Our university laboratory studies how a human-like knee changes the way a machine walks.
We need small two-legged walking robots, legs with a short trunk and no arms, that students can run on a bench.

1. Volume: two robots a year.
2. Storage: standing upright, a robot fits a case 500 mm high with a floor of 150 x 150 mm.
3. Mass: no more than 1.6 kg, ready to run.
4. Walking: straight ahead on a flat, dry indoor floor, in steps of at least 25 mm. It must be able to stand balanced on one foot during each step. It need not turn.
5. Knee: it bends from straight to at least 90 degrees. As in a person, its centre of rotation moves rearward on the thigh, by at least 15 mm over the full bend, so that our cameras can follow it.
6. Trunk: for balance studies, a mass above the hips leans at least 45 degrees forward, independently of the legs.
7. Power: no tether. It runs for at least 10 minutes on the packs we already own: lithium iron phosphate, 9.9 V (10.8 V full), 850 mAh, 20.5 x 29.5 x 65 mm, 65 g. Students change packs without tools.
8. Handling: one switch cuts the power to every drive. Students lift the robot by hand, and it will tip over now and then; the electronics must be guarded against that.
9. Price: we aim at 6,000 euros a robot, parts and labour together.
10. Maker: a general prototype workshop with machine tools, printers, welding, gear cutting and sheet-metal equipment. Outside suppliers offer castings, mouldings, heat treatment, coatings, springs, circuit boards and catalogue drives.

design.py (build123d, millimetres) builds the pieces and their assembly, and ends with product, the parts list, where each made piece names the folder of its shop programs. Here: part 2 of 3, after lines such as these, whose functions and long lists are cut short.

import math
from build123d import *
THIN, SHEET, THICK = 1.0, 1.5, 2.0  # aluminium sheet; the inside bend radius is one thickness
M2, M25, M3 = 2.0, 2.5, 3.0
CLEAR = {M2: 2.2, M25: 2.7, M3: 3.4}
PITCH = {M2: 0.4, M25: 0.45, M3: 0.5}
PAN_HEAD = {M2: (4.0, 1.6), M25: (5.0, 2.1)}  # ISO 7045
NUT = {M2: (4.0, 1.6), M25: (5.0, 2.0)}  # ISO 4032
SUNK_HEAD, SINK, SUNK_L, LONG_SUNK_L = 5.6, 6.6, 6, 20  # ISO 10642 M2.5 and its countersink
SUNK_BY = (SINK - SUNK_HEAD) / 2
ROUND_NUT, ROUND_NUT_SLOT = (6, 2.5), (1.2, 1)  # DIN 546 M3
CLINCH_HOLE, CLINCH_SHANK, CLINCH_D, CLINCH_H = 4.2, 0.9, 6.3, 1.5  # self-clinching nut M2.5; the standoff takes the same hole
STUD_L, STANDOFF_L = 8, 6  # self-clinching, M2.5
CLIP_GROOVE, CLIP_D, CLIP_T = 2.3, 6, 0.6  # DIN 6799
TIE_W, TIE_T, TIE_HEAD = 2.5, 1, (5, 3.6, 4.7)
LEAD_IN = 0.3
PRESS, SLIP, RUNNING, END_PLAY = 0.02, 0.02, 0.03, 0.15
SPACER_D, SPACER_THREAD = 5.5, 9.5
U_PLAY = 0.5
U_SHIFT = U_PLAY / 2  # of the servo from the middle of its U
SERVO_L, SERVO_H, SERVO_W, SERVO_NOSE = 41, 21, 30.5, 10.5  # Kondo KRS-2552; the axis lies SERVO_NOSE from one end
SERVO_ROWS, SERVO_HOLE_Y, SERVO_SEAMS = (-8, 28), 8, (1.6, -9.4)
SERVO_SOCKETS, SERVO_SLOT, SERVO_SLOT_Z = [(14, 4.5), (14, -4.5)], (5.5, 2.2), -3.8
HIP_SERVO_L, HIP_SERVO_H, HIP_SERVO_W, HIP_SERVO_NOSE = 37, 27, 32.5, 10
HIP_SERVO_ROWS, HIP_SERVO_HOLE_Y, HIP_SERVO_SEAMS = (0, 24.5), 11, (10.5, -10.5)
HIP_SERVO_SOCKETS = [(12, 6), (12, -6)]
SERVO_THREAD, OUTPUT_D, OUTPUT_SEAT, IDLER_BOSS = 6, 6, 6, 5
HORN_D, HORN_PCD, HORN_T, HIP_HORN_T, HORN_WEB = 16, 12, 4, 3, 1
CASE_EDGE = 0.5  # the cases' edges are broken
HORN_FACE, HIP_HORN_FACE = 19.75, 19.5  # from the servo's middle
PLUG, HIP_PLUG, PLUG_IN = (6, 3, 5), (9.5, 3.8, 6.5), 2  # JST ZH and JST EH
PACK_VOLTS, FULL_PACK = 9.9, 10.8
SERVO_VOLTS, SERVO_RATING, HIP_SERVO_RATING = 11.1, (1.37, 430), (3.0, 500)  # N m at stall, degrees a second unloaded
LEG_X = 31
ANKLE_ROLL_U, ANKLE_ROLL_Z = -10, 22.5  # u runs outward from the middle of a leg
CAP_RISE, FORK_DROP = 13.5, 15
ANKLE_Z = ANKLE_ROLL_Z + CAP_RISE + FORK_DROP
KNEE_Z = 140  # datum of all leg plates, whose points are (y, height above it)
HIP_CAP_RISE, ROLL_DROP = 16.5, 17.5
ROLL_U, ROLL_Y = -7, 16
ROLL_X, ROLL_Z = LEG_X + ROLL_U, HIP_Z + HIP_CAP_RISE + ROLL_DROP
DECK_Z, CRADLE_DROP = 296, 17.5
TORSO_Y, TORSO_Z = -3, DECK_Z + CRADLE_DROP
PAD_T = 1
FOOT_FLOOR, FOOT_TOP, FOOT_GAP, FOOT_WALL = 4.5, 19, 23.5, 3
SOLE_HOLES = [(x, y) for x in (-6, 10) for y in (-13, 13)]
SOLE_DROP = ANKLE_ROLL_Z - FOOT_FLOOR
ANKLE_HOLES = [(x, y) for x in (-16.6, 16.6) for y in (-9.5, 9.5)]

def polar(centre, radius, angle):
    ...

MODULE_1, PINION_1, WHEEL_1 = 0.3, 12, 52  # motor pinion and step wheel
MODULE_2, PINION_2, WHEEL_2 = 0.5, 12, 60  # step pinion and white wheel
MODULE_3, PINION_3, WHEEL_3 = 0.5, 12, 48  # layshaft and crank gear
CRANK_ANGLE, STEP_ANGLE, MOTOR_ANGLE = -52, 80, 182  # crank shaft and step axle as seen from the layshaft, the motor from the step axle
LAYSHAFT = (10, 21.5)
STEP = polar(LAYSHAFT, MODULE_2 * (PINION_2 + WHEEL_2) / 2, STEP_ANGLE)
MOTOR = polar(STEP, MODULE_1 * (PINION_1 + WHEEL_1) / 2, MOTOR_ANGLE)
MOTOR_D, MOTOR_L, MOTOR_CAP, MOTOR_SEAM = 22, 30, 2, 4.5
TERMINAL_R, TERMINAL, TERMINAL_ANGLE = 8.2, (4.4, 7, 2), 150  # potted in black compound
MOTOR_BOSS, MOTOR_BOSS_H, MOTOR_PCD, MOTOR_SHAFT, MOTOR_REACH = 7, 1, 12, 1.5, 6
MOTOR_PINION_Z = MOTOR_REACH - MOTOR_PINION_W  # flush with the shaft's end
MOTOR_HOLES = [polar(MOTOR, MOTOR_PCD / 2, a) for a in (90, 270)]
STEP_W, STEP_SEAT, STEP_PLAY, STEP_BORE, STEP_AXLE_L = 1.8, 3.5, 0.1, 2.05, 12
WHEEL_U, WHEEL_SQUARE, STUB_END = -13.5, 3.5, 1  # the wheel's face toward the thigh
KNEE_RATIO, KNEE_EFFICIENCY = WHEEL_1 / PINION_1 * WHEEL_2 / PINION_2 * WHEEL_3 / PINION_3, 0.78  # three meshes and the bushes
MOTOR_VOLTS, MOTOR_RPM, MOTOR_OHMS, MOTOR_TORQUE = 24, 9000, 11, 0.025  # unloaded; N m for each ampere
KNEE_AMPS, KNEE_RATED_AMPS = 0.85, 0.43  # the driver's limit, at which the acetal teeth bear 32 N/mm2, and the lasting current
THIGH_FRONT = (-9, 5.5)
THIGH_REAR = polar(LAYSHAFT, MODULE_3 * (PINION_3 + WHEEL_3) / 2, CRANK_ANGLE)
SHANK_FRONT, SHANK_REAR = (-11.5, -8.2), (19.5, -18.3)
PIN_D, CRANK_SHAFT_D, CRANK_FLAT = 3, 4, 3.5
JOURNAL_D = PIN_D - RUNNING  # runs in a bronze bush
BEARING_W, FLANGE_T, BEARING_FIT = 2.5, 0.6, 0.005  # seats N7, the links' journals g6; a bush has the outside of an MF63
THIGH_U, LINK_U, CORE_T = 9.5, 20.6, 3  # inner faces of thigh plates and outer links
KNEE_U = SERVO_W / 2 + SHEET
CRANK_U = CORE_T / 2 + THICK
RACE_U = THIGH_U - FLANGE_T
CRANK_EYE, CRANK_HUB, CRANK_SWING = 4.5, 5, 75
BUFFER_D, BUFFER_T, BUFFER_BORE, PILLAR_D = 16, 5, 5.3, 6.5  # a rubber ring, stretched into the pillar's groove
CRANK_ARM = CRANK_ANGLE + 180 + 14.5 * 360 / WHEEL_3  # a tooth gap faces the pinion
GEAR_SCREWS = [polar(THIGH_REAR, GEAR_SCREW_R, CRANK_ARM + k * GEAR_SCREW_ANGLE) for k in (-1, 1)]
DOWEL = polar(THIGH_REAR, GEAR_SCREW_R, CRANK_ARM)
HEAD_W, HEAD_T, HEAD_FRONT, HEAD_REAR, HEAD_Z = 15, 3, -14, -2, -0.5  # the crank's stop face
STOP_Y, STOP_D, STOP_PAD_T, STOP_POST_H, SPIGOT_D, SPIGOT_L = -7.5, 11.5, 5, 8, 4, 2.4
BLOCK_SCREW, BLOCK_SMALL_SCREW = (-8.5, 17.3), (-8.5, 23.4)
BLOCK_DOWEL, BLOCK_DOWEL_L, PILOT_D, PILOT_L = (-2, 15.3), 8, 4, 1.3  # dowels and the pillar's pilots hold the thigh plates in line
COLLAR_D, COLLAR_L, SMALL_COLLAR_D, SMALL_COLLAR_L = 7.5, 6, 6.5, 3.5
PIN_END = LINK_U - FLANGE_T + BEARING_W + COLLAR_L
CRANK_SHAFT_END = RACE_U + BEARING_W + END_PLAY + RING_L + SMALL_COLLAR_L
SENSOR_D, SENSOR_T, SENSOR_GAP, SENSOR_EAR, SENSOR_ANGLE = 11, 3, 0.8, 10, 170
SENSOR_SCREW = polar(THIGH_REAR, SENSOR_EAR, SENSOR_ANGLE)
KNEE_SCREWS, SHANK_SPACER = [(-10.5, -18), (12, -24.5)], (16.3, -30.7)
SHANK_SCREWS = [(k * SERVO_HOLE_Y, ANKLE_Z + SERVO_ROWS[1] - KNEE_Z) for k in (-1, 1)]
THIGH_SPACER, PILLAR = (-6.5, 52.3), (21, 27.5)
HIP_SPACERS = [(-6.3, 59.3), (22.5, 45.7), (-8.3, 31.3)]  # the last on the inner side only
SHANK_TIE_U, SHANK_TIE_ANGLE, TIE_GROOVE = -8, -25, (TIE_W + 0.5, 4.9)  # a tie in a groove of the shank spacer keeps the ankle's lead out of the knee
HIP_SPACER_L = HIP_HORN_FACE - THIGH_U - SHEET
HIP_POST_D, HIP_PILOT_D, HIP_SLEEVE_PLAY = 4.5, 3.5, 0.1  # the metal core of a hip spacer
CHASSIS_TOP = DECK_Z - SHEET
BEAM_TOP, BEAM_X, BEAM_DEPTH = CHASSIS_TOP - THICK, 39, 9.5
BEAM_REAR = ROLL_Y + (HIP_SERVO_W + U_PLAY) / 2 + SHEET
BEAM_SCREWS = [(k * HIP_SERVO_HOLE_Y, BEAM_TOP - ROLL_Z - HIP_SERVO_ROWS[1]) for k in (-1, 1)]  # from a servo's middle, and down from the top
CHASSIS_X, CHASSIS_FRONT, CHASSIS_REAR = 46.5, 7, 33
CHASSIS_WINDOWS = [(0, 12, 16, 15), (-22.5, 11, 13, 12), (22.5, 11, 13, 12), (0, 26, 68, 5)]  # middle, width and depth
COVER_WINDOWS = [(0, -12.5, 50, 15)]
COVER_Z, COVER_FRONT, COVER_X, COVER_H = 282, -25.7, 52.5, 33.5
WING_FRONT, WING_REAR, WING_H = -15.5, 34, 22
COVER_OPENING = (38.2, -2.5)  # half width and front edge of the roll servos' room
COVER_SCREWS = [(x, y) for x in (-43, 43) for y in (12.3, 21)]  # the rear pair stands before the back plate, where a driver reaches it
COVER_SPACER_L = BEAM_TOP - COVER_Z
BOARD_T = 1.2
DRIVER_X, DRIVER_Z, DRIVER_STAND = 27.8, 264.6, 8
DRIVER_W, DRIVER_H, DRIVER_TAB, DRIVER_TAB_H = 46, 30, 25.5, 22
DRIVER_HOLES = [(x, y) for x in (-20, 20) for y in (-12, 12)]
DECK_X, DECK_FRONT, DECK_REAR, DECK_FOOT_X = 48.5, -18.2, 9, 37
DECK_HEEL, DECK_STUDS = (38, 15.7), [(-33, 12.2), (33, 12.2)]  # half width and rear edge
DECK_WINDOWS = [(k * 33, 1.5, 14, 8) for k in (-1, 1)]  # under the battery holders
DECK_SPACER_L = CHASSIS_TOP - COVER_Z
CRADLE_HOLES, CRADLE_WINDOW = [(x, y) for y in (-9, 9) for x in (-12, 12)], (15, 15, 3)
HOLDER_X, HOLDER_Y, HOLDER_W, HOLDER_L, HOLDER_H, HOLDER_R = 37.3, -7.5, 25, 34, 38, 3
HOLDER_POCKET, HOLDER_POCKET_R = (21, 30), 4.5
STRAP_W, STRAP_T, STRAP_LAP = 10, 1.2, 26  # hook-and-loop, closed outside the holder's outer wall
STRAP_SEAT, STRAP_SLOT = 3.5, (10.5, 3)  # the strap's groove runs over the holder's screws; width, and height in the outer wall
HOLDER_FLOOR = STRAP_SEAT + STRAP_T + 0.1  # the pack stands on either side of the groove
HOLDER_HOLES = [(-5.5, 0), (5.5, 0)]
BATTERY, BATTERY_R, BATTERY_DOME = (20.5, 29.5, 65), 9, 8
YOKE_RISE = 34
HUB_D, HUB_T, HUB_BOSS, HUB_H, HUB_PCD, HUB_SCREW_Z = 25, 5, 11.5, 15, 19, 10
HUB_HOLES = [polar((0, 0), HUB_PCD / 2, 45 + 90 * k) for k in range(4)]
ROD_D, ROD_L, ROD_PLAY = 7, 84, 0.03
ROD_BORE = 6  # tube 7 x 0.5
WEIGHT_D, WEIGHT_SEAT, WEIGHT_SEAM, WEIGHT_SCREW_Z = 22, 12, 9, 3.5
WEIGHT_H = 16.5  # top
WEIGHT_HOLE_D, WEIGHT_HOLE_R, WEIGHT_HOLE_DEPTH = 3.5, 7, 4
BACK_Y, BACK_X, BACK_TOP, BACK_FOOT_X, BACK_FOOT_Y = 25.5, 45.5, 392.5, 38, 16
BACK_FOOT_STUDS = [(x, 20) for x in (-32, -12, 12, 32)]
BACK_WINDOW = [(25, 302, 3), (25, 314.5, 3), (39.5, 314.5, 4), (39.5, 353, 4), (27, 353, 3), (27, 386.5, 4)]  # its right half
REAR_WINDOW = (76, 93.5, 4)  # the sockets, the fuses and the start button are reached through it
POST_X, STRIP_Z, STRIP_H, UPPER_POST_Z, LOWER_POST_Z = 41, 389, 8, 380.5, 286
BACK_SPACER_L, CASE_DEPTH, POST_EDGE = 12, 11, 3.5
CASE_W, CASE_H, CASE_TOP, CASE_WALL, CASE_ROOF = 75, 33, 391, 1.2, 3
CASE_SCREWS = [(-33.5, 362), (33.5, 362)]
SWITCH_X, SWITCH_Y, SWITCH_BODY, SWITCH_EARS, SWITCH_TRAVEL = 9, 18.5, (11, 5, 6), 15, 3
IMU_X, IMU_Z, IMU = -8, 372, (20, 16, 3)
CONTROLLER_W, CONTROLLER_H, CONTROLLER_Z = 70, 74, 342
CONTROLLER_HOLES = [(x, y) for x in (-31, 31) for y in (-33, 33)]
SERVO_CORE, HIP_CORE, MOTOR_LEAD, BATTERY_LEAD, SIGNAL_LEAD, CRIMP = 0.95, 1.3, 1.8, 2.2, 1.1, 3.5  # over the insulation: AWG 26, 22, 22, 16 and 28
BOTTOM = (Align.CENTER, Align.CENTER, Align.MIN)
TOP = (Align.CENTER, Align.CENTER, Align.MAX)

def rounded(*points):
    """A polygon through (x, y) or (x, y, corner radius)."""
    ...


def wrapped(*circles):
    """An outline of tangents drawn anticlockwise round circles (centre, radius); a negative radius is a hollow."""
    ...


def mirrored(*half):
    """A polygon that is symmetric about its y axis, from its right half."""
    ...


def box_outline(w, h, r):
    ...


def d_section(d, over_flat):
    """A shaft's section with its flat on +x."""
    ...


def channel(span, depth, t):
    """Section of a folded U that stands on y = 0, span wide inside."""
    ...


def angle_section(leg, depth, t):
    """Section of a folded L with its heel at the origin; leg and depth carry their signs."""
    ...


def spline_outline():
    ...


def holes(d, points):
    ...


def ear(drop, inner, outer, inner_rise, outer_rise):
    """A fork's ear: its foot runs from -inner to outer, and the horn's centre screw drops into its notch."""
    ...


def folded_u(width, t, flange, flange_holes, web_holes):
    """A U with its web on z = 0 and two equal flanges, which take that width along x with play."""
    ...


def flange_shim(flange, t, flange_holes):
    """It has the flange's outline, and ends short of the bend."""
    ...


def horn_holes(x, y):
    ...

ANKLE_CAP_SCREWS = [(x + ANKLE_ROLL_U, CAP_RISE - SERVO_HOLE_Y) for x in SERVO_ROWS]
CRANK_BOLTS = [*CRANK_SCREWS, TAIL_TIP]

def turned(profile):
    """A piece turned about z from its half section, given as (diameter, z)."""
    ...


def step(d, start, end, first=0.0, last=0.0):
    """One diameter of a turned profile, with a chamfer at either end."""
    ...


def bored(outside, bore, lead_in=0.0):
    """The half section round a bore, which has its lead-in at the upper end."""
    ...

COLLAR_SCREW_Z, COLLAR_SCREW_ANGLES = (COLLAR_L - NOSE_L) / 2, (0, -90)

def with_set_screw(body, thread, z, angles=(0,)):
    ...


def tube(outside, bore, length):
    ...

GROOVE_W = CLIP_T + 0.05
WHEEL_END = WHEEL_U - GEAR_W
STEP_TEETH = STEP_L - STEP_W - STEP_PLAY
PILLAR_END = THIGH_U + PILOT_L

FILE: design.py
HIP_POST = (step(HIP_PILOT_D - SLIP, -PILOT_L, 0, 0.2) + step(HIP_POST_D + PRESS, 0, HIP_SPACER_L)
            + step(HIP_PILOT_D - SLIP, HIP_SPACER_L, HIP_SPACER_L + PILOT_L, 0, 0.2))
HIP_SLEEVE = step(SPACER_D, HIP_SLEEVE_PLAY / 2, HIP_SPACER_L - HIP_SLEEVE_PLAY / 2)


def make_hip_post():
    """Tapped through. Its pilots sit in reamed holes of thigh plate and hip plate and take the hip's torque, 92 N at its peak, without friction;
    its shoulders set the step gears' end play. Its screws are tightened to 0.35 N m, which loads the shoulders with 110 N/mm2."""
    return turned(bored(HIP_POST, M25))


def make_hip_spacer():
    """The sleeve on a hip post, on which the leads lie; it is shorter than the post, so no screw squeezes it."""
    return turned(bored(HIP_SLEEVE, HIP_POST_D, LEAD_IN))


def make_cover_spacer():
    return tube(SPACER_D, CLEAR[M25], COVER_SPACER_L)


def make_deck_spacer():
    return tube(SPACER_D, CLEAR[M25], DECK_SPACER_L)


def make_back_spacer():
    return tube(SPACER_D, M25, BACK_SPACER_L)  # tapped through


def make_strip_spacer():
    return tube(SPACER_D, CLEAR[M25], CASE_DEPTH)


# ================================================================ pelvis and torso
def cradle_screws():
    return [(x, y + TORSO_Y) for x, y in CRADLE_HOLES]


def studs():
    return BACK_FOOT_STUDS + DECK_STUDS + cradle_screws()[2:]


def lightening(sizes):
    return [Pos(x, y) * box_outline(w, h, 2) for x, y, w, h in sizes]


def make_roll_beam():
    """Web on z = 0, flanges hanging down; y is the robot's."""
    end, post = POST_X + POST_EDGE, LOWER_POST_Z - BEAM_TOP
    with BuildPart() as beam:
        extrude(Plane((0, ROLL_Y, 0), x_dir=(0, -1, 0), z_dir=(1, 0, 0)) * channel(HIP_SERVO_W + U_PLAY, BEAM_DEPTH, SHEET), amount=BEAM_X, both=True)
        extrude(Plane.XZ.offset(-BEAM_REAR) * mirrored((end, -BEAM_DEPTH, 2), (end, 2 * post + BEAM_DEPTH, 2)), amount=SHEET)  # ears for the rear plate
        extrude([Plane.XZ * h for h in holes(CLEAR[M2], [(s * ROLL_X + x, -z) for s in (-1, 1) for x, z in BEAM_SCREWS]) + holes(CLEAR[M25], posts(post))],
                amount=BEAM_REAR, both=True, mode=Mode.SUBTRACT)
        extrude(holes(M25, studs()) + lightening(CHASSIS_WINDOWS), amount=-SHEET, mode=Mode.SUBTRACT)
    return beam.part


def make_beam_shim():
    return flange_shim(mirrored((HIP_SERVO_H / 2, 0), (HIP_SERVO_H / 2, BEAM_DEPTH, 1)), SHEET, BEAM_SCREWS)


def make_chassis_plate():
    with BuildPart() as plate:
        extrude(mirrored((BEAM_X, 0, 2), (BEAM_X, CHASSIS_FRONT, 1), (CHASSIS_X, CHASSIS_FRONT, 2), (CHASSIS_X, CHASSIS_REAR, 2)), amount=THICK)
        extrude(holes(CLEAR[M25], studs() + COVER_SCREWS) + lightening(CHASSIS_WINDOWS), amount=THICK, mode=Mode.SUBTRACT)
    return plate.part


def driver_screws():
    return [(s * DRIVER_X + x, DRIVER_Z + z) for s in (-1, 1) for x, z in DRIVER_HOLES]


def make_pelvis_cover():
    opening, edge = COVER_OPENING
    with BuildPart() as cover:
        extrude(Plane((0, WING_FRONT, 0), x_dir=(1, 0, 0), z_dir=(0, 1, 0)) * channel(2 * (COVER_X + SHEET), WING_H, SHEET), amount=WING_REAR - WING_FRONT)
        fillet(cover.faces().group_by(Axis.Z)[0].edges().filter_by(Axis.X), 1.5)
        extrude(Plane((0, COVER_FRONT, 0), x_dir=(0, 1, 0), z_dir=(1, 0, 0)) * angle_section(WING_FRONT - COVER_FRONT, -COVER_H, SHEET), amount=COVER_X, both=True)
        fillet(cover.faces().sort_by(Axis.Z)[0].edges().filter_by(Axis.Y), 2)
        extrude([mirrored((opening, edge, 3), (opening, WING_REAR + 1))] + holes(CLINCH_HOLE, COVER_SCREWS + holder_screws(0)) + lightening(COVER_WINDOWS), amount=-SHEET, mode=Mode.SUBTRACT)
        extrude([Plane.XZ.offset(-COVER_FRONT) * h for h in holes(CLEAR[M2], [(x, z - COVER_Z) for x, z in driver_screws()])], amount=-SHEET, mode=Mode.SUBTRACT)
    return cover.part


def holder_screws(k):
    """The inner pair (0) goes on through spacers into the cover, and ties the deck's front down; the outer pair (1) ends in the deck."""
    return [(s * (HOLDER_X + HOLDER_HOLES[k][0]), HOLDER_Y + HOLDER_HOLES[k][1]) for s in (1, -1)]


def make_deck():
    depth, (heel_x, heel_y) = COVER_Z - DECK_Z, DECK_HEEL
    with BuildPart() as deck:
        extrude(Plane((0, DECK_FRONT, 0), x_dir=(0, 1, 0), z_dir=(1, 0, 0)) * angle_section(DECK_REAR - DECK_FRONT, depth, SHEET), amount=DECK_X, both=True)
        extrude(Plane.XZ * mirrored((DECK_FOOT_X, depth, 1), (DECK_X, -2 * SHEET), (DECK_X, 0)), amount=DECK_X, both=True, mode=Mode.INTERSECT)
        extrude(mirrored((heel_x, DECK_REAR), (heel_x, heel_y, 2)), amount=-SHEET)
        extrude(holes(CLEAR[M25], DECK_STUDS + cradle_screws()[2:] + holder_screws(0)) + holes(CLINCH_HOLE, holder_screws(1) + cradle_screws()[:2])
                + [Pos(0, TORSO_Y) * box_outline(*CRADLE_WINDOW)] + lightening(DECK_WINDOWS), amount=-SHEET, mode=Mode.SUBTRACT)
    return deck.part


def make_torso_cradle():
    return folded_u(2 * HORN_FACE, THIN, ear(CRADLE_DROP, 13.5, 13.5, 8, 8), horn_holes(0, CRADLE_DROP), holes(CLEAR[M25], CRADLE_HOLES) + [box_outline(*CRADLE_WINDOW)])


YOKE_SCREWS = [(k * SERVO_HOLE_Y, YOKE_RISE - SERVO_ROWS[1]) for k in (-1, 1)]


def yoke_flange():
    return mirrored((11, 0), (11, YOKE_SCREWS[0][1] + 2.7, 2))


def make_rod_yoke():
    return folded_u(SERVO_W, THIN, yoke_flange(), YOKE_SCREWS, holes(CLEAR[M2], HUB_HOLES))


def make_yoke_shim():
    return flange_shim(yoke_flange(), THIN, YOKE_SCREWS)


HUB = step(HUB_D, 0, HUB_T, LEAD_IN, LEAD_IN) + step(HUB_BOSS, HUB_T, HUB_H, 0, LEAD_IN)
ROD = step(ROD_D - ROD_PLAY, 0, HUB_H, LEAD_IN) + step(ROD_D, HUB_H, ROD_L - WEIGHT_SEAT) + step(ROD_D - ROD_PLAY, ROD_L - WEIGHT_SEAT, ROD_L, 0, LEAD_IN)
WEIGHT = step(WEIGHT_D, 0, WEIGHT_H, 0.5, 0.5)
WEIGHT_GROOVE = (0.6, 0.3)  # width, depth


def make_rod_hub():
    with BuildPart() as hub:
        add(with_set_screw(turned(bored(HUB, ROD_D, LEAD_IN)), M2, HUB_SCREW_Z))
        extrude(holes(M2, HUB_HOLES), amount=HUB_T, mode=Mode.SUBTRACT)
    return hub.part


def make_rod():
    return turned(bored(ROD, ROD_BORE))


def make_weight():
    with BuildPart() as weight:
        add(with_set_screw(turned(bored(WEIGHT, 0)), M3, WEIGHT_SCREW_Z))
        with Locations(-Plane.XY):
            CounterSinkHole(ROD_D / 2, ROD_D / 2 + LEAD_IN, WEIGHT_SEAT + 1, 90)
        extrude(holes(WEIGHT_HOLE_D, [(-WEIGHT_HOLE_R, 0)]), amount=WEIGHT_HOLE_DEPTH, mode=Mode.SUBTRACT)
        with BuildSketch(Plane.XY.offset(WEIGHT_SEAM)):
            Circle(WEIGHT_D)
            Circle(WEIGHT_D / 2 - WEIGHT_GROOVE[1], mode=Mode.SUBTRACT)
        extrude(amount=WEIGHT_GROOVE[0], mode=Mode.SUBTRACT)
    return weight.part


def make_battery_holder():
    with BuildPart() as holder:
        extrude(box_outline(HOLDER_W, HOLDER_L, HOLDER_R), amount=HOLDER_H)
        extrude(Plane.XY.offset(HOLDER_FLOOR) * box_outline(*HOLDER_POCKET, HOLDER_POCKET_R), amount=HOLDER_H, mode=Mode.SUBTRACT)
        chamfer(holder.faces().sort_by(Axis.Z)[-1].edges(), LEAD_IN)
        with Locations((0, 0, STRAP_SEAT)):
            Box(2 * HOLDER_W, *STRAP_SLOT, align=BOTTOM, mode=Mode.SUBTRACT)  # groove under the pack, and slot in the outer wall, on +x
            Box(HOLDER_W, STRAP_SLOT[0], HOLDER_H, align=(Align.MAX, Align.CENTER, Align.MIN), mode=Mode.SUBTRACT)  # notch in the inner wall
        with Locations(*[(x, y, STRAP_SEAT) for x, y in HOLDER_HOLES]):
            CounterSinkHole(CLEAR[M25] / 2, SINK / 2, counter_sink_angle=90)
    return holder.part


def posts(z):
    return [(-POST_X, z), (POST_X, z)]


def controller_screws():
    return [(x, CONTROLLER_Z + z) for x, z in CONTROLLER_HOLES]


def make_back_plate():
    """Its foot stands on z = 0 and its front face lies on y = 0."""
    face = Plane((0, 0, -CHASSIS_TOP), x_dir=(1, 0, 0), z_dir=(0, -1, 0))
    shoulder = CHASSIS_TOP + 2 * SHEET + 0.5
    with BuildPart() as plate:
        extrude(Plane((0, SHEET, 0), x_dir=(0, 1, 0), z_dir=(1, 0, 0)) * angle_section(BACK_FOOT_Y - BACK_Y - SHEET, 2 * SHEET + 1, SHEET), amount=BACK_FOOT_X, both=True)
        extrude(face * mirrored((BACK_X, shoulder, 1), (BACK_X, BACK_TOP, 2.5)), amount=-SHEET)
        with BuildSketch(face):
            add([mirrored(*BACK_WINDOW)] + holes(CLINCH_HOLE, controller_screws()) + holes(CLEAR[M25], posts(STRIP_Z) + posts(UPPER_POST_Z) + CASE_SCREWS))
        extrude(amount=-SHEET, mode=Mode.SUBTRACT)
        extrude(holes(CLEAR[M25], [(x, y - BACK_Y) for x, y in BACK_FOOT_STUDS]), amount=SHEET, mode=Mode.SUBTRACT)
    return plate.part


def make_rear_plate():
    height = UPPER_POST_Z - LOWER_POST_Z
    with BuildPart() as plate:
        extrude(box_outline(2 * (POST_X + POST_EDGE), height + 2 * POST_EDGE, 2.5), amount=THIN)
        extrude(box_outline(*REAR_WINDOW), amount=THIN, mode=Mode.SUBTRACT)
        with GridLocations(2 * POST_X, height, 2, 2):
            Hole(CLEAR[M25] / 2)
    return plate.part

def make_top_strip():
    with BuildPart() as strip:
        extrude(box_outline(2 * BACK_X, STRIP_H, 2), amount=SHEET)
        with Locations(*posts(0)):
            Hole(CLEAR[M25] / 2)
    return strip.part


CASE_Z = CASE_TOP - CASE_H / 2
CASE_THREAD, SWITCH_NOTCH = 6, SWITCH_BODY[0] + 0.4
SWITCH_SCREWS = [(k * SWITCH_EARS / 2 - SWITCH_X, CASE_H / 2, SWITCH_Y - BACK_Y + CASE_DEPTH) for k in (-1, 1)]


def case_outline():
    return box_outline(CASE_W, CASE_H, 2)


def case_pocket():
    """Open below, between the screws' bosses; the roof is thick where the switch is screwed to it."""
    x, low, high, boss, slope = CASE_W / 2 - CASE_WALL, -CASE_H / 2, CASE_H / 2 - CASE_WALL, 6.5, 5
    left, right, roof = -SWITCH_X - SWITCH_EARS / 2 - 3, -SWITCH_X + SWITCH_EARS / 2 + 3, CASE_H / 2 - CASE_ROOF
    side = [(x - boss, low - boss, 3.5), (x - boss, low + CASE_WALL + boss, 2.5), (x, low + CASE_WALL + boss, 3.5), (x, high, 3.5)]
    return rounded(*side, (right + slope, high, 5), (right, roof, 5), (left, roof, 5), (left - slope, high, 5), *[(-u, v, r) for u, v, r in reversed(side)])


def make_sensor_case():
    """Closed side on z = 0; x runs to the robot's right."""
    with BuildPart() as case:
        extrude(case_outline(), amount=CASE_DEPTH)
        extrude(Plane.XY.offset(CASE_WALL) * case_pocket(), amount=CASE_DEPTH, mode=Mode.SUBTRACT)
        with Locations((-SWITCH_X, CASE_H / 2, CASE_WALL)):
            Box(SWITCH_NOTCH, 3 * CASE_ROOF, CASE_DEPTH, align=BOTTOM, mode=Mode.SUBTRACT)  # notch for the switch
        with Locations(*[(x, z - CASE_Z, CASE_DEPTH) for x, z in CASE_SCREWS]):
            Hole(M25 / 2, CASE_THREAD)
            Hole((M25 - PITCH[M25]) / 2, CASE_THREAD + 1)
        with Locations(*[Plane(p, z_dir=(0, 1, 0)) for p in SWITCH_SCREWS]):
            Hole(M2 / 2, CASE_ROOF)
    return case.part


def driver_outline():
    w, h, tab = DRIVER_W / 2, DRIVER_H / 2, DRIVER_TAB_H / 2
    return rounded((-w, -h, 2), (w, -h, 2), (w, -tab, 1), (DRIVER_TAB, -tab, 1), (DRIVER_TAB, tab, 1), (w, tab, 1), (w, h, 2), (-w, h, 2))


def make_knee_driver_board():
    with BuildPart() as board:
        extrude(driver_outline(), amount=BOARD_T)
        extrude(holes(CLEAR[M2], DRIVER_HOLES), amount=BOARD_T, mode=Mode.SUBTRACT)
    return board.part


def controller_outline():
    return box_outline(CONTROLLER_W, CONTROLLER_H, 2)


def make_controller_board():
    with BuildPart() as board:
        extrude(controller_outline(), amount=BOARD_T)
        extrude(holes(CLEAR[M25], CONTROLLER_HOLES), amount=BOARD_T, mode=Mode.SUBTRACT)
    return board.part


# ================================================================ bought parts
def servo_holes(rows, y):
    return [(x, k * y) for x in rows for k in (-1, 1)]


def servo_case(outline, width, seams, screw_holes, sockets, plug, boss_end):
    """The output stands on +z, the idler boss on -z."""
    with BuildPart() as case:
        extrude(outline, amount=width / 2, both=True)
        chamfer(case.faces().filter_by(Axis.Z).edges(), CASE_EDGE)
        with BuildSketch(*[Plane.XY.offset(z) for z in seams]):
            add(outline)
            offset(amount=-0.25, mode=Mode.SUBTRACT)
        extrude(amount=0.15, both=True, mode=Mode.SUBTRACT)  # joints of the three-part case
        with Locations(*[Plane((x, y, k * width / 2), z_dir=(0, 0, k)) for x, y in screw_holes for k in (-1, 1)]):
            Hole(M2 / 2, SERVO_THREAD)
        with Locations((0, 0, width / 2)):
            Hole(OUTPUT_D / 2 + 0.03, OUTPUT_SEAT)
        Cylinder(IDLER_BOSS / 2, boss_end, align=TOP)
        with Locations(Plane((0, 0, -boss_end), z_dir=(0, 0, -1))):
            Hole(M3 / 2, SERVO_THREAD + 1)
        with Locations(*sockets):
            Box(plug[0] - 2 * PRESS, *plug[1:], align=BOTTOM, mode=Mode.SUBTRACT)
    return case.part


def servo_sockets():
    return [Location(Plane((x, y, PLUG_IN - SERVO_W / 2), x_dir=(1, 0, 0), z_dir=(0, 0, -1))) for x, y in SERVO_SOCKETS]


def hip_servo_sockets():
    return [Location(Plane((x, PLUG_IN - HIP_SERVO_H / 2, z), x_dir=(0, 0, 1), z_dir=(0, -1, 0))) for x, z in HIP_SERVO_SOCKETS]


SERVO_BOSS_END, HIP_BOSS_END = HORN_FACE - 2, HIP_HORN_FACE + 0.1


def make_servo_case():
    a, b, h, c = -SERVO_NOSE, SERVO_L - SERVO_NOSE, SERVO_H / 2, 2
    outline = rounded((a, c - h), (a + c, -h), (b - c, -h), (b, c - h), (b, h - c), (b - c, h), (a + c, h), (a, h - c))
    with BuildPart() as case:
        add(servo_case(outline, SERVO_W, SERVO_SEAMS, servo_holes(SERVO_ROWS, SERVO_HOLE_Y), servo_sockets(), PLUG, SERVO_BOSS_END))
        with BuildSketch(Plane.YZ.offset(a)):
            with Locations((0, SERVO_SLOT_Z)):
                SlotOverall(*SERVO_SLOT)
        extrude(amount=1, mode=Mode.SUBTRACT)  # slot in the nose
    return case.part


def make_hip_servo_case():
    a, b, h = -HIP_SERVO_NOSE, HIP_SERVO_L - HIP_SERVO_NOSE, HIP_SERVO_H / 2
    return servo_case(rounded((a, -h, 4), (b, -h, 2), (b, h, 2), (a, h, 4)), HIP_SERVO_W, HIP_SERVO_SEAMS, servo_holes(HIP_SERVO_ROWS, HIP_SERVO_HOLE_Y),
                      hip_servo_sockets(), HIP_PLUG, HIP_BOSS_END)


def servo_output(width, face, horn):
    with BuildPart() as output:
        with Locations((0, 0, face - horn)):
            Cylinder(OUTPUT_D / 2, face - horn - width / 2 + OUTPUT_SEAT - 0.05, align=TOP)
        extrude(Plane.XY.offset(face - horn) * spline_outline(), amount=horn - HORN_WEB)
        with Locations((0, 0, face - HORN_WEB)):
            Hole(M3 / 2, SERVO_THREAD)
    return output.part


def make_servo_output():
    return servo_output(SERVO_W, HORN_FACE, HORN_T)


def make_hip_servo_output():
    return servo_output(HIP_SERVO_W, HIP_HORN_FACE, HIP_HORN_T)


HORN_HOLES = [polar((0, 0), HORN_PCD / 2, 45 * k) for k in range(8)]


def horn(t, driven):
    """Its outer face lies on z = 0."""
    with BuildPart() as disc:
        Cylinder(HORN_D / 2, t, align=TOP)
        chamfer(disc.edges().sort_by(Axis.Z)[-1], LEAD_IN)
        extrude(holes(M2, HORN_HOLES), amount=-t, mode=Mode.SUBTRACT)
        Hole((CLEAR[M3] if driven else IDLER_BOSS + 0.06) / 2)
        if driven:
            extrude(Plane.XY.offset(-HORN_WEB) * spline_outline(), amount=-t, mode=Mode.SUBTRACT)
    return disc.part


def make_horn():
    return horn(HORN_T, True)


def make_idler():
    return horn(HORN_T, False)


def make_hip_horn():
    return horn(HIP_HORN_T, True)


def make_hip_idler():
    return horn(HIP_HORN_T, False)


def make_plug(width, thickness, length):
    with BuildPart() as plug:
        Box(width, thickness, length, align=BOTTOM)
        with Locations((0, thickness / 2, length)):
            Box(width - 2, 1, 4, mode=Mode.SUBTRACT)  # finger notch
    return plug.part


def cross_head_screw(d, length, head_d, head_h):
    with BuildPart() as screw:
        revolve(Plane.XZ * rounded((0, -length), (d * 0.38, -length), (d / 2, d * 0.12 - length), (d / 2, 0), (head_d / 2, 0), (head_d / 2, head_h, head_h * 0.6), (0, head_h)), Axis.Z)
        with Locations((0, 0, head_h)):
            with PolarLocations(0, 2, angular_range=180):
                Box(d * 1.05, d * 0.25, head_h * 0.7, align=TOP, mode=Mode.SUBTRACT)
    return screw.part


def make_pan_screw(d, length):
    return cross_head_screw(d, length, *PAN_HEAD[d])


def make_horn_screw():
    return cross_head_screw(M3, SERVO_THREAD, 6.6, 1.2)


def make_sunk_screw(d, length, head):
    with BuildPart() as screw:
        add(turned([(0, -length), (0.8 * d, -length), (d, 0.1 * d - length), (d, (d - head) / 2), (head, 0), (0, 0)]))
        with BuildSketch():
            RegularPolygon(d / 3, 6, major_radius=False)
        extrude(amount=-0.44 * d, mode=Mode.SUBTRACT)
    return screw.part


def make_set_screw(d, length):
    with BuildPart() as screw:
        add(turned(bored(step(d, -length, 0, d * 0.12), 0)))
        with BuildSketch():
            RegularPolygon(d / 4, 6, major_radius=False)
        extrude(amount=-0.39 * length, mode=Mode.SUBTRACT)
    return screw.part


def make_nut(d):
    with BuildPart() as nut:
        with BuildSketch():
            RegularPolygon(NUT[d][0] / 2, 6, major_radius=False)
            Circle(d / 2, mode=Mode.SUBTRACT)
        extrude(amount=NUT[d][1])
    return nut.part


def make_pin_nut():
    with BuildPart() as nut:
        add(turned(bored(step(ROUND_NUT[0], 0, ROUND_NUT[1], 0, LEAD_IN), M3)))
        with Locations((0, 0, ROUND_NUT[1])):
            Box(ROUND_NUT[0], *ROUND_NUT_SLOT, align=TOP, mode=Mode.SUBTRACT)
    return nut.part


def make_clinch_nut():
    return turned(bored(step(CLINCH_HOLE, -CLINCH_SHANK, 0) + step(CLINCH_D, 0, CLINCH_H), M25))


def make_stud():
    return turned(bored(step(M25, 0, STUD_L, 0, LEAD_IN), 0))


def make_standoff():
    return tube(CLINCH_HOLE, M25, STANDOFF_L)


def make_wheel_clip():
    """It opens toward +x."""
    with BuildPart() as clip:
        with BuildSketch():
            Circle(CLIP_D / 2)
            Circle(CLIP_GROOVE / 2, mode=Mode.SUBTRACT)
            add(rounded((0, -0.97), (0.8, -0.97), (CLIP_D / 2, -1.7), (CLIP_D / 2, 1.7), (0.8, 0.97), (0, 0.97)), mode=Mode.SUBTRACT)
            with PolarLocations(1.2, 2, 120, 240):
                Circle(0.75, mode=Mode.SUBTRACT)
        extrude(amount=CLIP_T)
    return clip.part


def cable_tie(seat, layers, head):
    """Closed round a spacer, on a seat of that diameter, and round layers of three cores that lie on its +x side; its head stands on that place."""
    def loop(t):
        return wrapped(((0, 0), seat / 2 + t), *[((SPACER_D / 2 + sum(layers) - layers[-1] / 2, k * layers[0]), layers[-1] / 2 + t) for k in (-1, 1)])

    with BuildPart() as tie:
        extrude(loop(TIE_T), amount=TIE_W / 2, both=True)
        with Locations(head * Pos(0, TIE_HEAD[1] / 2 + 0.1)):
            Box(*TIE_HEAD)
        extrude(loop(0), amount=TIE_W, both=True, mode=Mode.SUBTRACT)
    return tie.part


def make_cable_tie():
    return cable_tie(SPACER_D, [SIGNAL_LEAD, SERVO_CORE], Pos(0, SPACER_D / 2))


def make_shank_tie():
    return cable_tie(TIE_GROOVE[1], [SERVO_CORE], Pos(SPACER_D / 2 + SERVO_CORE, 0) * Rot(0, 0, -90))


def make_pin(d, length):
    return turned(bored(step(d, 0, length, d / 10, d / 10), 0))


def make_inner_ring(bore, outside, flange):
    return tube(bore + 1.3, bore, BEARING_W)


def make_outer_ring(bore, outside, flange):
    """The flange lies on z = 0."""
    return turned(bored(step(flange, 0, FLANGE_T) + step(outside, FLANGE_T, BEARING_W, 0, 0.1), bore + 1.4)[:-1]
                  + [(outside - 1, BEARING_W), (outside - 1, BEARING_W - 0.15), (bore + 1.4, BEARING_W - 0.15)])


def make_knee_motor():
    """Its face lies on z = 0 and its shaft points to +z."""
    with BuildPart() as motor:
        Cylinder(MOTOR_D / 2, MOTOR_L, align=TOP)
        fillet(motor.edges().sort_by(Axis.Z)[-1], 0.8)
        with BuildSketch(Plane.XY.offset(-MOTOR_SEAM)):
            Circle(MOTOR_D)
            Circle(MOTOR_D / 2 - 0.15, mode=Mode.SUBTRACT)
        extrude(amount=0.3, mode=Mode.SUBTRACT)
        Cylinder(MOTOR_BOSS / 2 - 0.01, MOTOR_BOSS_H, align=BOTTOM)
        with Locations((0, 0, MOTOR_BOSS_H)):
            Hole(MOTOR_SHAFT / 2 + 0.03, 6)
        with PolarLocations(MOTOR_PCD / 2, 2):
            Hole(M2 / 2, 4)
    return motor.part


def make_knee_motor_cap():
    """Its terminals lie on the x axis."""
    with BuildPart() as cap:
        with Locations((0, 0, -MOTOR_L)):
            Cylinder(MOTOR_D / 2, MOTOR_CAP, align=TOP)
        with Locations((0, 0, -MOTOR_L - MOTOR_CAP)):
            with PolarLocations(8, 2, 90):
                Hole(1, 1)
        with BuildSketch(Plane.XY.offset(-MOTOR_L - MOTOR_CAP)):
            with PolarLocations(TERMINAL_R, 2):
                SlotOverall(TERMINAL[1], TERMINAL[0], rotation=90)
        extrude(amount=-TERMINAL[2])
        fillet(cap.edges().group_by(Axis.Z)[0], 1.2)
    return cap.part


def make_knee_motor_shaft():
    return turned(bored(step(MOTOR_SHAFT, MOTOR_BOSS_H - 5.95, MOTOR_REACH, 0, 0.2), 0))


SENSOR_ROTOR_D = 6


def make_knee_sensor_case():
    """Its foot stands on z = 0, on +x."""
    with BuildPart() as case:
        extrude(Plane.XY.offset(SENSOR_GAP) * wrapped(((0, 0), SENSOR_D / 2), ((SENSOR_EAR, 0), 2.5)), amount=SENSOR_T)
        Hole(SENSOR_ROTOR_D / 2 + 0.03)
        with Locations((SENSOR_EAR, 0)):
            Cylinder(2.5, SENSOR_GAP, align=BOTTOM)
            Hole(M2 / 2)
    return case.part


def make_knee_sensor_rotor():
    with BuildPart() as rotor:
        with Locations((0, 0, SENSOR_GAP)):
            Cylinder(SENSOR_ROTOR_D / 2, SENSOR_T, align=BOTTOM)
        extrude(d_section(CRANK_SHAFT_D, CRANK_FLAT), amount=SENSOR_GAP + SENSOR_T, mode=Mode.SUBTRACT)
    return rotor.part


def make_battery():
    with BuildPart() as pack:
        extrude(box_outline(*BATTERY[:2], BATTERY_R), amount=BATTERY[2])
        fillet(pack.edges().group_by(Axis.Z)[-1], BATTERY_DOME)
    return pack.part


def make_pack_strap():
    """Closed round the pack and the holder's outer wall, which lies on +x; the holder's foot is its origin."""
    x, shoulder = BATTERY[0] / 2, HOLDER_FLOOR + BATTERY[2] - BATTERY_DOME
    wall, slot_top = HOLDER_W / 2, STRAP_SEAT + STRAP_SLOT[1]

    def loop(t):
        return wrapped(((-x, HOLDER_FLOOR), t), ((x, HOLDER_FLOOR), t), ((wall, slot_top), t), ((wall, HOLDER_H), t),
                       *[((k * (x - BATTERY_DOME), shoulder), BATTERY_DOME + t) for k in (1, -1)])

    with BuildPart() as strap:
        extrude(Plane.XZ * loop(STRAP_T), amount=STRAP_W / 2, both=True)
        with Locations((wall + STRAP_T, 0, slot_top)):
            Box(STRAP_T, STRAP_W, STRAP_LAP, align=(Align.MIN, Align.CENTER, Align.MIN))  # the overlap
        extrude(Plane.XZ * loop(0), amount=STRAP_W, both=True, mode=Mode.SUBTRACT)
    return strap.part


def make_driver_spacer():
    return tube(5, CLEAR[M25], DRIVER_STAND)


def make_imu():
    with BuildPart() as imu:
        Box(*IMU[:2], BOARD_T, align=BOTTOM)
        Box(4, 4, IMU[2], align=BOTTOM)
    return imu.part


SWITCH_KNOB, SWITCH_PLATE = (4.5, 3.5, 10.5), 0.8


def make_switch_body():
    """Its plate lies on z = 0."""
    with BuildPart() as body:
        Box(*SWITCH_BODY, align=TOP)
        extrude(box_outline(SWITCH_EARS + 4.5, SWITCH_BODY[1], 1), amount=SWITCH_PLATE)
        with GridLocations(SWITCH_EARS, 0, 2, 1):
            Hole(CLEAR[M2] / 2)
        with Locations((0, 0, -2)):
            Box(SWITCH_KNOB[0] + SWITCH_TRAVEL, SWITCH_KNOB[1] + 0.1, SWITCH_KNOB[2], align=BOTTOM, mode=Mode.SUBTRACT)
    return body.part


def make_switch_knob():
    with BuildPart() as knob:
        with Locations((SWITCH_TRAVEL / 2, 0, -2)):
            Box(*SWITCH_KNOB, align=BOTTOM)
        chamfer(knob.edges().group_by(Axis.Z)[-1], 0.5)
    return knob.part


# ================================================================ assembly
# Screws and set screws that end in metal are locked with a weak threadlocker; those in plastics are locked by their own friction.
X, Y, Z = Vector(1, 0, 0), Vector(0, 1, 0), Vector(0, 0, 1)
places, bodies, joins, joints, loops, couples, stops, drives, cables, order = {}, {"pelvis": []}, [], [], [], [], [], [], [], []


def frame(origin, z_dir, x_dir=None):
    return Location(Plane(origin, x_dir=x_dir, z_dir=z_dir))


def axis_of(place):
    return Plane(place).z_dir


def copy(piece, body, place):
    places.setdefault(piece, []).append(place)
    bodies.setdefault(body, []).append(f"{piece}-{len(places[piece])}")
    return bodies[body][-1]


def bring(steps, names, way=None, travel=40):
    steps.append({"put": names, **({"from": [round(v, 4) for v in way], "travel": travel} if steps else {})})


def put(steps, piece, body, place, way=None, travel=40):
    """One copy, brought in from way, or else along its own z axis."""
    name = copy(piece, body, place)
    bring(steps, [name], way or axis_of(place), travel)
    return name


def join_group(steps, name, group, way, travel=60):
    order.append({"group": name, "steps": group})
    bring(steps, ["@" + name], way, travel)


def screws(steps, d, length, body, heads):
    bring(steps, [copy(f"Screw M{d:g}x{length}", body, place) for place in heads], axis_of(heads[0]), length + 20)


def nuts(steps, d, body, seats):
    bring(steps, [copy(f"Nut M{d:g}", body, place) for place in seats], axis_of(seats[0]), 10)


def clinch(steps, piece, body, sheet, seats, way=None):
    """Self-clinching fasteners, pressed into the finished sheet."""
    names = [copy(piece, body, place) for place in seats]
    bring(steps, names, way or axis_of(seats[0]), 10)
    joins.extend([name, sheet, "press"] for name in names)


def hinge(name, on, moves, at, axis, limits=None):
    joints.append({"name": name, "type": "hinge", "on": on, "moves": moves, "at": list(at), "axis": list(axis), **({"range": limits} if limits else {})})


def lead(d, colours, across, *points):
    """A flat lead whose cores lie side by side, at first along across.

    Points are (body, place), then a direction and a new across if need be; without them, the lead heads from the point before to the one after."""
    cores = [[] for _ in colours]
    for k, (body, p, *way) in enumerate(points):
        p, before, after = Vector(p), Vector(points[max(k - 1, 0)][1]), Vector(points[min(k + 1, len(points) - 1)][1])
        heading = (Vector(way[0]) if way else (p - before).normalized() + (after - p).normalized()).normalized()
        across = way[1] if len(way) > 1 else across
        across = (across - heading * across.dot(heading)).normalized()
        for n, core in enumerate(cores):
            core.append([body, [round(v, 2) for v in p + across * (d * (n - (len(cores) - 1) / 2))], [round(v, 3) for v in heading]])
    cables.extend({"d": d, "finish": colour + " plastic", "through": core} for colour, core in zip(colours, cores))


def wire(d, colour, *points):
    lead(d, [colour], X + Y + Z, *points)


def bus_lead(across, *points, core=SERVO_CORE):
    lead(core, ("dark grey", "black", "black"), across, *points)


class Servo:
    """A servo with its horns, built aside and brought in from way."""

    def __init__(self, steps, hip, joint, case_body, horn_body, place, way):
        self.hip, self.body, self.place = hip, case_body, place
        self.kind, face, group = "Hip servo" if hip else "Servo", HIP_HORN_FACE if hip else HORN_FACE, []
        self.case, output = copy(self.kind + " case", case_body, place), copy(self.kind + " output", horn_body, place)
        bring(group, [self.case, output])
        put(group, self.kind + " horn", horn_body, place * Pos(0, 0, face))
        put(group, "Horn screw", horn_body, place * Pos(0, 0, face))
        put(group, self.kind + " idler", horn_body, place * Rot(180, 0, 0) * Pos(0, 0, face))
        if hip:
            put(group, "Horn screw", case_body, place * Rot(180, 0, 0) * Pos(0, 0, HIP_BOSS_END))
        join_group(steps, joint + " servo", group, way)
        stall, speed = (figure * FULL_PACK / SERVO_VOLTS for figure in (HIP_SERVO_RATING if hip else SERVO_RATING))
        drives.append({"joint": joint, "by": [self.case, output], "brake": False, "rated": round(stall / 3, 2), "peak": round(stall, 2), "speed": round(speed)})

    def plug(self, steps, *sockets):
        """Returns the ends of the plugs."""
        ends = []
        for k in sockets:
            socket = self.place * (hip_servo_sockets() if self.hip else servo_sockets())[k]
            joins.append([put(steps, self.kind + " plug", self.body, socket, travel=15), self.case, "press"])
            ends.append((self.body, (socket * Pos(0, 0, (HIP_PLUG if self.hip else PLUG)[2])).position, axis_of(socket)))
        return ends


def into(end):
    return end[0], end[1], -end[2]


def screw_flanges(steps, body, bracket, width, t, points, lengths, shim, side, path=((0, 45, 0),), axis=0.0):
    """M2 screws through a U's flange on the driven side; then the shim, on the other side of the bracket's x and by a path in its frame; then the other flange's screws."""
    inside, plane = (width + U_PLAY) / 2, Plane(bracket)
    for k, length in zip((-side, side), lengths):
        if k == side:
            name = copy(shim, body, bracket * frame((side * (inside - U_SHIFT) - U_SHIFT, 0, axis), X, Y))
            steps.append({"put": [name], "path": [[round(v, 4) for v in plane.from_local_coords(move) - plane.origin] for move in path]})
        screws(steps, M2, length, body, [bracket * frame((k * (inside + t), y, z), X * k) for y, z in points])


def screw_fork(steps, body, bracket, drop, side):
    """A thin fork on a small servo's horns."""
    screw_flanges(steps, body, bracket, 2 * HORN_FACE, THIN, horn_holes(0, drop), (5, 5), "Horn shim", side, axis=drop)


class Leg:
    """Places on one leg: s is 1 on the left, -1 on the right."""

    def __init__(self, s):
        self.s, self.side, self.out = s, "left" if s > 0 else "right", X * s
        for body in ("hip", "thigh", "crank", "shank", "ankle", "foot", "layshaft", "step", "rotor"):
            setattr(self, body, f"{self.side} {body}")

    def at(self, u, y, z):
        return Vector(self.s * (LEG_X + u), y, z)

    def plate(self, u, t=0.0):
        """A leg plate that reaches from u to u + t."""
        return frame((min(self.at(u, 0, 0).X, self.at(u + t, 0, 0).X), 0, KNEE_Z), X, Y)

    def pin(self, u, point, way, angle=0):
        """A round piece on a pivot, its z axis outward (way 1) or inward."""
        return frame(self.at(u, point[0], KNEE_Z + point[1]), self.out * way, (0, *polar((0, 0), 1, angle)))

    def bearing(self, steps, seat, seat_body, shaft_body, place, kind="Bearing"):
        outer = copy(kind + " outer ring", seat_body, place)
        inner = copy(kind + " inner ring", shaft_body, place)
        bring(steps, [outer, inner], -axis_of(place), 10)
        joins.append([outer, seat, "press"])

    def bush(self, steps, seat, body, place):
        joins.append([put(steps, "Knee bush", body, place, -axis_of(place), 10), seat, "press"])

    def link_pin(self, steps, piece, body, point, inside, k):
        put(steps, piece, body, self.pin(0, point, k))
        put(steps, "Pin nut", body, self.pin(k * inside, point, -k), travel=10)

    def tie(self, steps, piece, body, spacer, place):
        name = copy(piece, body, place)
        steps.append({"put": [name], "in_place": "tied"})
        joins.append([name, spacer, "tie"])

    def collar(self, steps, small, body, place, shaft):
        """A collar with its set screws on a shaft of that diameter."""
        put(steps, "Small collar" if small else "Collar", body, place, -axis_of(place), 30)
        thread, z, angles = (M2, SMALL_COLLAR_L / 2, [0]) if small else (M3, COLLAR_SCREW_Z, COLLAR_SCREW_ANGLES)
        for angle in angles:
            put(steps, f"Set screw M{thread:g}", body, place * Rot(0, 0, angle) * frame((shaft / 2 + thread, 0, z), X))


def build_crank(leg, steps):
    """Plates and core are stacked loose on the gear's dowel, so that shaft and cross pin draw the bores into line; the screws come last."""
    group, body = [], leg.crank
    gear = put(group, "Crank gear", body, leg.pin(CRANK_U, THIGH_REAR, 1, CRANK_ARM))
    joins.append([put(group, "Gear dowel", body, leg.pin(-CRANK_U, DOWEL, 1), -leg.out), gear, "press"])
    plates = [put(group, "Crank plate", body, leg.plate(CORE_T / 2, THICK), -leg.out)]
    core = put(group, "Crank core", body, leg.plate(0), -leg.out)
    plates.append(put(group, "Crank plate", body, leg.plate(-CORE_T / 2, -THICK), -leg.out))
    shaft = put(group, "Crank shaft", body, leg.pin(0, THIGH_REAR, 1))
    joins.extend([shaft, seat, "press"] for seat in (gear, *plates))
    pin = put(group, "Cross pin", body, leg.pin(0, SHANK_FRONT, leg.s), travel=60)
    joins.extend([pin, plate, "press"] for plate in plates)
    screws(group, M2, 10, body, [leg.pin(-CRANK_U, p, -1) for p in GEAR_SCREWS])
    screws(group, M2, 10, body, [leg.pin(CRANK_U, p, 1) for p in CRANK_BOLTS])
    nuts(group, M2, body, [leg.pin(-CRANK_U, p, -1) for p in CRANK_BOLTS])
    bring(group, [copy("Knee sensor case", leg.thigh, leg.pin(-THIGH_U, THIGH_REAR, 1, SENSOR_ANGLE)), copy("Knee sensor rotor", body, leg.pin(-THIGH_U, THIGH_REAR, 1))], -leg.out)
    join_group(steps, body, group, leg.out)
    return core, gear


def hip_spacers(k):
    return HIP_SPACERS if k < 0 else HIP_SPACERS[:2]


def build_thigh(leg, steps):
    """Returns the inner rear hip spacer, to which the leads are tied."""
    body, out, face, sleeves = leg.thigh, leg.out, THIGH_U + SHEET, []

    def side_plate(steps, name, k):
        plate = put(steps, name, body, leg.plate(k * THIGH_U, k * SHEET))
        leg.bush(steps, plate, body, leg.pin(k * RACE_U, THIGH_REAR, k))
        put(steps, "Thigh cheek", body, leg.plate(k * face, k * THIN), out * k)
        leg.link_pin(steps, "Thigh pin", body, THIGH_FRONT, THIGH_U, k)
        for p in hip_spacers(k):
            post = put(steps, "Hip post", body, leg.pin(k * face, p, k))
            screws(steps, M25, 5, body, [leg.pin(k * THIGH_U, p, -k)])
            sleeves.append(put(steps, "Hip spacer", body, leg.pin(k * HIP_HORN_FACE, p, -k), out * k))
            joins.append([sleeves[-1], post, "press"])
        return plate

    inner = side_plate(steps, "Inner thigh plate", -1)
    leg.bearing(steps, inner, body, leg.layshaft, leg.pin(-RACE_U, LAYSHAFT, -1), "Wheel bearing")
    joins.append([put(steps, "Step axle", body, leg.pin(-THIGH_U, STEP, -1)), inner, "press"])

    group = []
    motor, rotor = copy("Knee motor", body, leg.pin(-THIGH_U, MOTOR, -1, 90)), copy("Knee motor shaft", leg.rotor, leg.pin(-THIGH_U, MOTOR, -1))
    bring(group, [motor, copy("Knee motor cap", body, leg.pin(-THIGH_U, MOTOR, -1, TERMINAL_ANGLE)), rotor])
    motor_pinion = put(group, "Motor pinion", leg.rotor, leg.pin(-THIGH_U - MOTOR_PINION_Z, MOTOR, -1, MOTOR_ANGLE + 180 + 180 / PINION_1))
    joins.append([motor_pinion, rotor, "glue"])
    join_group(steps, leg.side + " knee motor", group, out)
    screws(steps, M2, 4, body, [leg.pin(-face, p, -1) for p in MOTOR_HOLES])

    layshaft = put(steps, "Pinion shaft", leg.layshaft, leg.pin(0, LAYSHAFT, 1, CRANK_ANGLE))
    group = []
    pillar = put(group, "Thigh pillar", body, leg.pin(0, PILLAR, 1))
    buffer = put(group, "Knee buffer", body, leg.pin(-BUFFER_T / 2, PILLAR, 1))
    joins.append([buffer, pillar, "press"])
    join_group(steps, leg.side + " knee buffer", group, out)  # before the crank, whose gear overhangs it
    core, gear = build_crank(leg, steps)
    screws(steps, M2, 5, body, [leg.pin(-face, SENSOR_SCREW, -1)])

    group = []
    block = put(group, "Stop block", body, leg.plate(0))
    post = put(group, "Stop post", body, Pos(leg.at(0, STOP_Y, KNEE_Z + HEAD_Z + STOP_PAD_T)), -Z)
    pad = put(group, "Stop pad", body, Pos(leg.at(0, STOP_Y, KNEE_Z + HEAD_Z)), -Z)
    joins.extend([[post, block, "press"], [pad, post, "glue"]])
    for k in (-1, 1):
        joins.append([put(group, "Block dowel", body, leg.pin(k * (PILLAR_END - BLOCK_DOWEL_L), BLOCK_DOWEL, k)), block, "press"])
    join_group(steps, leg.side + " knee stop", group, out)
    put(steps, "Thigh spacer", body, leg.pin(-THIGH_U, THIGH_SPACER, 1))

    for k in (-1, 1):
        if k > 0:
            group = []
            leg.bush(group, side_plate(group, "Outer thigh plate", 1), body, leg.pin(RACE_U, LAYSHAFT, 1))
            join_group(steps, leg.side + " outer thigh plate", group, out)
        screws(steps, M25, 8, body, [leg.pin(k * face, p, k) for p in (THIGH_SPACER, PILLAR)] + [leg.pin(k * (face + THIN), BLOCK_SCREW, k)])
        screws(steps, M2, 6, body, [leg.pin(k * face, BLOCK_SMALL_SCREW, k)])

    group, start = [], STEP_PLAY - HIP_HORN_FACE
    step_pinion = put(group, "Step pinion", leg.step, leg.pin(start, STEP, 1, STEP_ANGLE + 180 + 180 / PINION_2))
    step_wheel = put(group, "Step wheel", leg.step, leg.pin(start + STEP_TEETH + STEP_W, STEP, -1, MOTOR_ANGLE), out)
    joins.append([step_wheel, step_pinion, "press"])
    join_group(steps, leg.step, group, -out)
    wheel = put(steps, "Knee wheel", leg.layshaft, leg.pin(WHEEL_U, LAYSHAFT, -1, CRANK_ANGLE))
    joins.append([wheel, layshaft, "press"])
    put(steps, "Wheel clip", leg.layshaft, leg.pin(WHEEL_END - GROOVE_W, LAYSHAFT, 1, 90), -Z, 20)
    put(steps, "Crank ring", leg.crank, leg.pin(CRANK_SHAFT_END - SMALL_COLLAR_L, THIGH_REAR, -1), out)
    leg.collar(steps, True, leg.crank, leg.pin(CRANK_SHAFT_END, THIGH_REAR, -1), JOURNAL_D)

    knee = leg.side + " knee"
    # The knee has no fixed axis: range, torque and speed are its crank's. 75 degrees bend the knee by 109, at a ratio that falls from 2.76 to 1.07,
    # so that the knee itself has 0.5 N m when straight and 1.3 N m at a right angle
    hinge(knee, body, leg.crank, leg.pin(0, THIGH_REAR, 1).position, X, [0, CRANK_SWING])
    for name, point in ((leg.layshaft, LAYSHAFT), (leg.step, STEP), (leg.rotor, MOTOR)):
        hinge(name, body, name, leg.pin(0, point, 1).position, X)
    couples.append({"follows": leg.layshaft, "drive": knee, "ratio": -WHEEL_3 / PINION_3, "between": [layshaft, gear]})
    couples.append({"follows": leg.step, "drive": leg.layshaft, "ratio": -WHEEL_2 / PINION_2, "between": [step_pinion, wheel]})
    couples.append({"follows": leg.rotor, "drive": leg.step, "ratio": -WHEEL_1 / PINION_1, "between": [motor_pinion, step_wheel]})
    stops.extend([{"joint": knee, "at": 0, "between": [core, pad]}, {"joint": knee, "at": CRANK_SWING, "between": [core, buffer]}])
    rated, peak = (round(amps * MOTOR_TORQUE * KNEE_RATIO * KNEE_EFFICIENCY, 2) for amps in (KNEE_RATED_AMPS, KNEE_AMPS))
    drives.append({"joint": knee, "by": [motor, rotor], "rated": rated, "peak": peak, "speed": round(6 * MOTOR_RPM * FULL_PACK / MOTOR_VOLTS / KNEE_RATIO), "brake": False})
    return sleeves[1]

def fit_knee_plate(leg, steps, k):
    body, group = leg.shank, []
    plate = put(group, "Knee plate", body, leg.plate(k * KNEE_U, k * THICK))
    leg.bush(group, plate, body, leg.pin(k * (KNEE_U - FLANGE_T), SHANK_FRONT, k))
    leg.link_pin(group, "Shank pin", body, SHANK_REAR, KNEE_U, k)
    join_group(steps, f"{leg.side} {'outer' if k > 0 else 'inner'} knee plate", group, leg.out * k)
    screws(steps, M25, 6, body, [leg.pin(k * (KNEE_U + THICK), p, k) for p in KNEE_SCREWS])
    nuts(steps, M25, body, [leg.pin(k * SERVO_W / 2, p, -k) for p in KNEE_SCREWS])  # the sheet is too thin to be tapped


def build_shank(leg, steps):
    """The shank slides on to the cross pin from the inner side, and the outer knee plate closes it."""
    body, group = leg.shank, []
    plugs = Servo(group, False, leg.side + " ankle pitch", body, leg.ankle, frame(leg.at(0, 0, ANKLE_Z), -leg.out, Z), Z).plug(group, 0, 1)
    for k in (-1, 1):
        put(group, "Shank plate", body, leg.plate(k * SERVO_W / 2, k * SHEET), leg.out * k)
        screws(group, M2, 6, body, [leg.pin(k * KNEE_U, p, k) for p in SHANK_SCREWS])
        if k < 0:
            spacer = put(group, "Shank spacer", body, leg.pin(-SERVO_W / 2, SHANK_SPACER, 1))
        screws(group, M25, 8, body, [leg.pin(k * KNEE_U, SHANK_SPACER, k)])
    fit_knee_plate(leg, group, -1)
    join_group(steps, body, group, -leg.out)
    fit_knee_plate(leg, steps, 1)
    leg.tie(steps, "Shank tie", body, spacer, leg.pin(SHANK_TIE_U, SHANK_SPACER, -leg.s, SHANK_TIE_ANGLE))
    return plugs


def build_knee(leg, steps):
    hinge(leg.side + " shank pivot", leg.crank, leg.shank, leg.pin(0, SHANK_FRONT, 1).position, X)
    for k, name in ((-1, "inner"), (1, "outer")):
        link, group = f"{leg.side} {name} link", []
        leg.collar(steps, False, leg.crank, leg.pin(k * (KNEE_U + THICK + COLLAR_L), SHANK_FRONT, -k, 205), JOURNAL_D)
        plate = put(group, "Outer link", link, leg.plate(k * LINK_U, k * THICK))
        ends = ((leg.thigh, THIGH_FRONT, 200 if leg.s > 0 else 110), (leg.shank, SHANK_REAR, 270))
        for body, point, _ in ends:
            leg.bearing(group, plate, link, body, leg.pin(k * (LINK_U - FLANGE_T), point, k))
        join_group(steps, link, group, leg.out * k)
        for body, point, angle in ends:
            leg.collar(steps, False, body, leg.pin(k * PIN_END, point, -k, angle), PIN_D - BEARING_FIT)
        hinge(link, leg.thigh, link, leg.pin(k * (LINK_U + THICK / 2), THIGH_FRONT, 1).position, X)
        loops.append({"between": [link, leg.shank], "at": list(leg.pin(k * (LINK_U + THICK / 2), SHANK_REAR, 1).position), "axis": list(X)})


def build_ankle(leg, steps):
    group, across, top = [], -Y * leg.s, ANKLE_ROLL_Z + CAP_RISE
    fork, cap, sole = frame(leg.at(U_SHIFT, 0, top), Z, leg.out), frame(leg.at(0, 0, top), -Z, Y), frame(leg.at(ANKLE_ROLL_U, 0, FOOT_FLOOR), Z, across)
    put(group, "Ankle fork", leg.ankle, fork)
    put(group, "Ankle cap", leg.ankle, cap)
    screws(group, M2, 4, leg.ankle, [frame(leg.at(u, y, top - THIN), -Z) for u, y in ANKLE_HOLES])
    nuts(group, M2, leg.ankle, [frame(leg.at(u, y, top + THIN), Z, Y) for u, y in ANKLE_HOLES])  # the sheet is too thin to be tapped
    servo = Servo(group, False, leg.side + " ankle roll", leg.ankle, leg.foot, frame(leg.at(ANKLE_ROLL_U, -U_SHIFT, ANKLE_ROLL_Z), -Y, leg.out), -Z)
    screw_flanges(group, leg.ankle, cap, SERVO_W, THIN, ANKLE_CAP_SCREWS, (6, 6), "Ankle shim", 1)
    plugs = servo.plug(group, 0 if leg.s > 0 else 1)
    aside = []
    bracket = put(aside, "Sole bracket", leg.foot, sole)
    clinch(aside, "Clinch nut", leg.foot, bracket, [Pos(leg.at(ANKLE_ROLL_U + u, y, FOOT_FLOOR + THIN)) for u, y in SOLE_HOLES])
    join_group(group, leg.side + " sole bracket", aside, -Z)
    screw_fork(group, leg.foot, sole, SOLE_DROP, -leg.s)
    foot = put(group, leg.side.capitalize() + " foot", leg.foot, Pos(leg.at(ANKLE_ROLL_U, 0, 0)), -Z)
    for u, y in SOLE_HOLES:
        put(group, "Countersunk screw", leg.foot, frame(leg.at(ANKLE_ROLL_U + u, y, PAD_T + SUNK_BY), -Z))
    joins.append([put(group, leg.side.capitalize() + " sole pad", leg.foot, Pos(leg.at(ANKLE_ROLL_U, 0, 0)), -Z), foot, "glue"])
    join_group(steps, leg.ankle, group, -Z)
    screw_fork(steps, leg.ankle, fork, FORK_DROP, 1)
    hinge(leg.side + " ankle pitch", leg.shank, leg.ankle, leg.at(0, 0, ANKLE_Z), -X, [-45, 45])
    hinge(leg.side + " ankle roll", leg.ankle, leg.foot, leg.at(ANKLE_ROLL_U, 0, ANKLE_ROLL_Z), Y * leg.s, [-15, 30])  # one way the servo's own case comes down on the foot
    return plugs


def roll_fork(leg):
    return frame((leg.s * ROLL_X, ROLL_Y, ROLL_Z - ROLL_DROP), Z, -Y * leg.s)
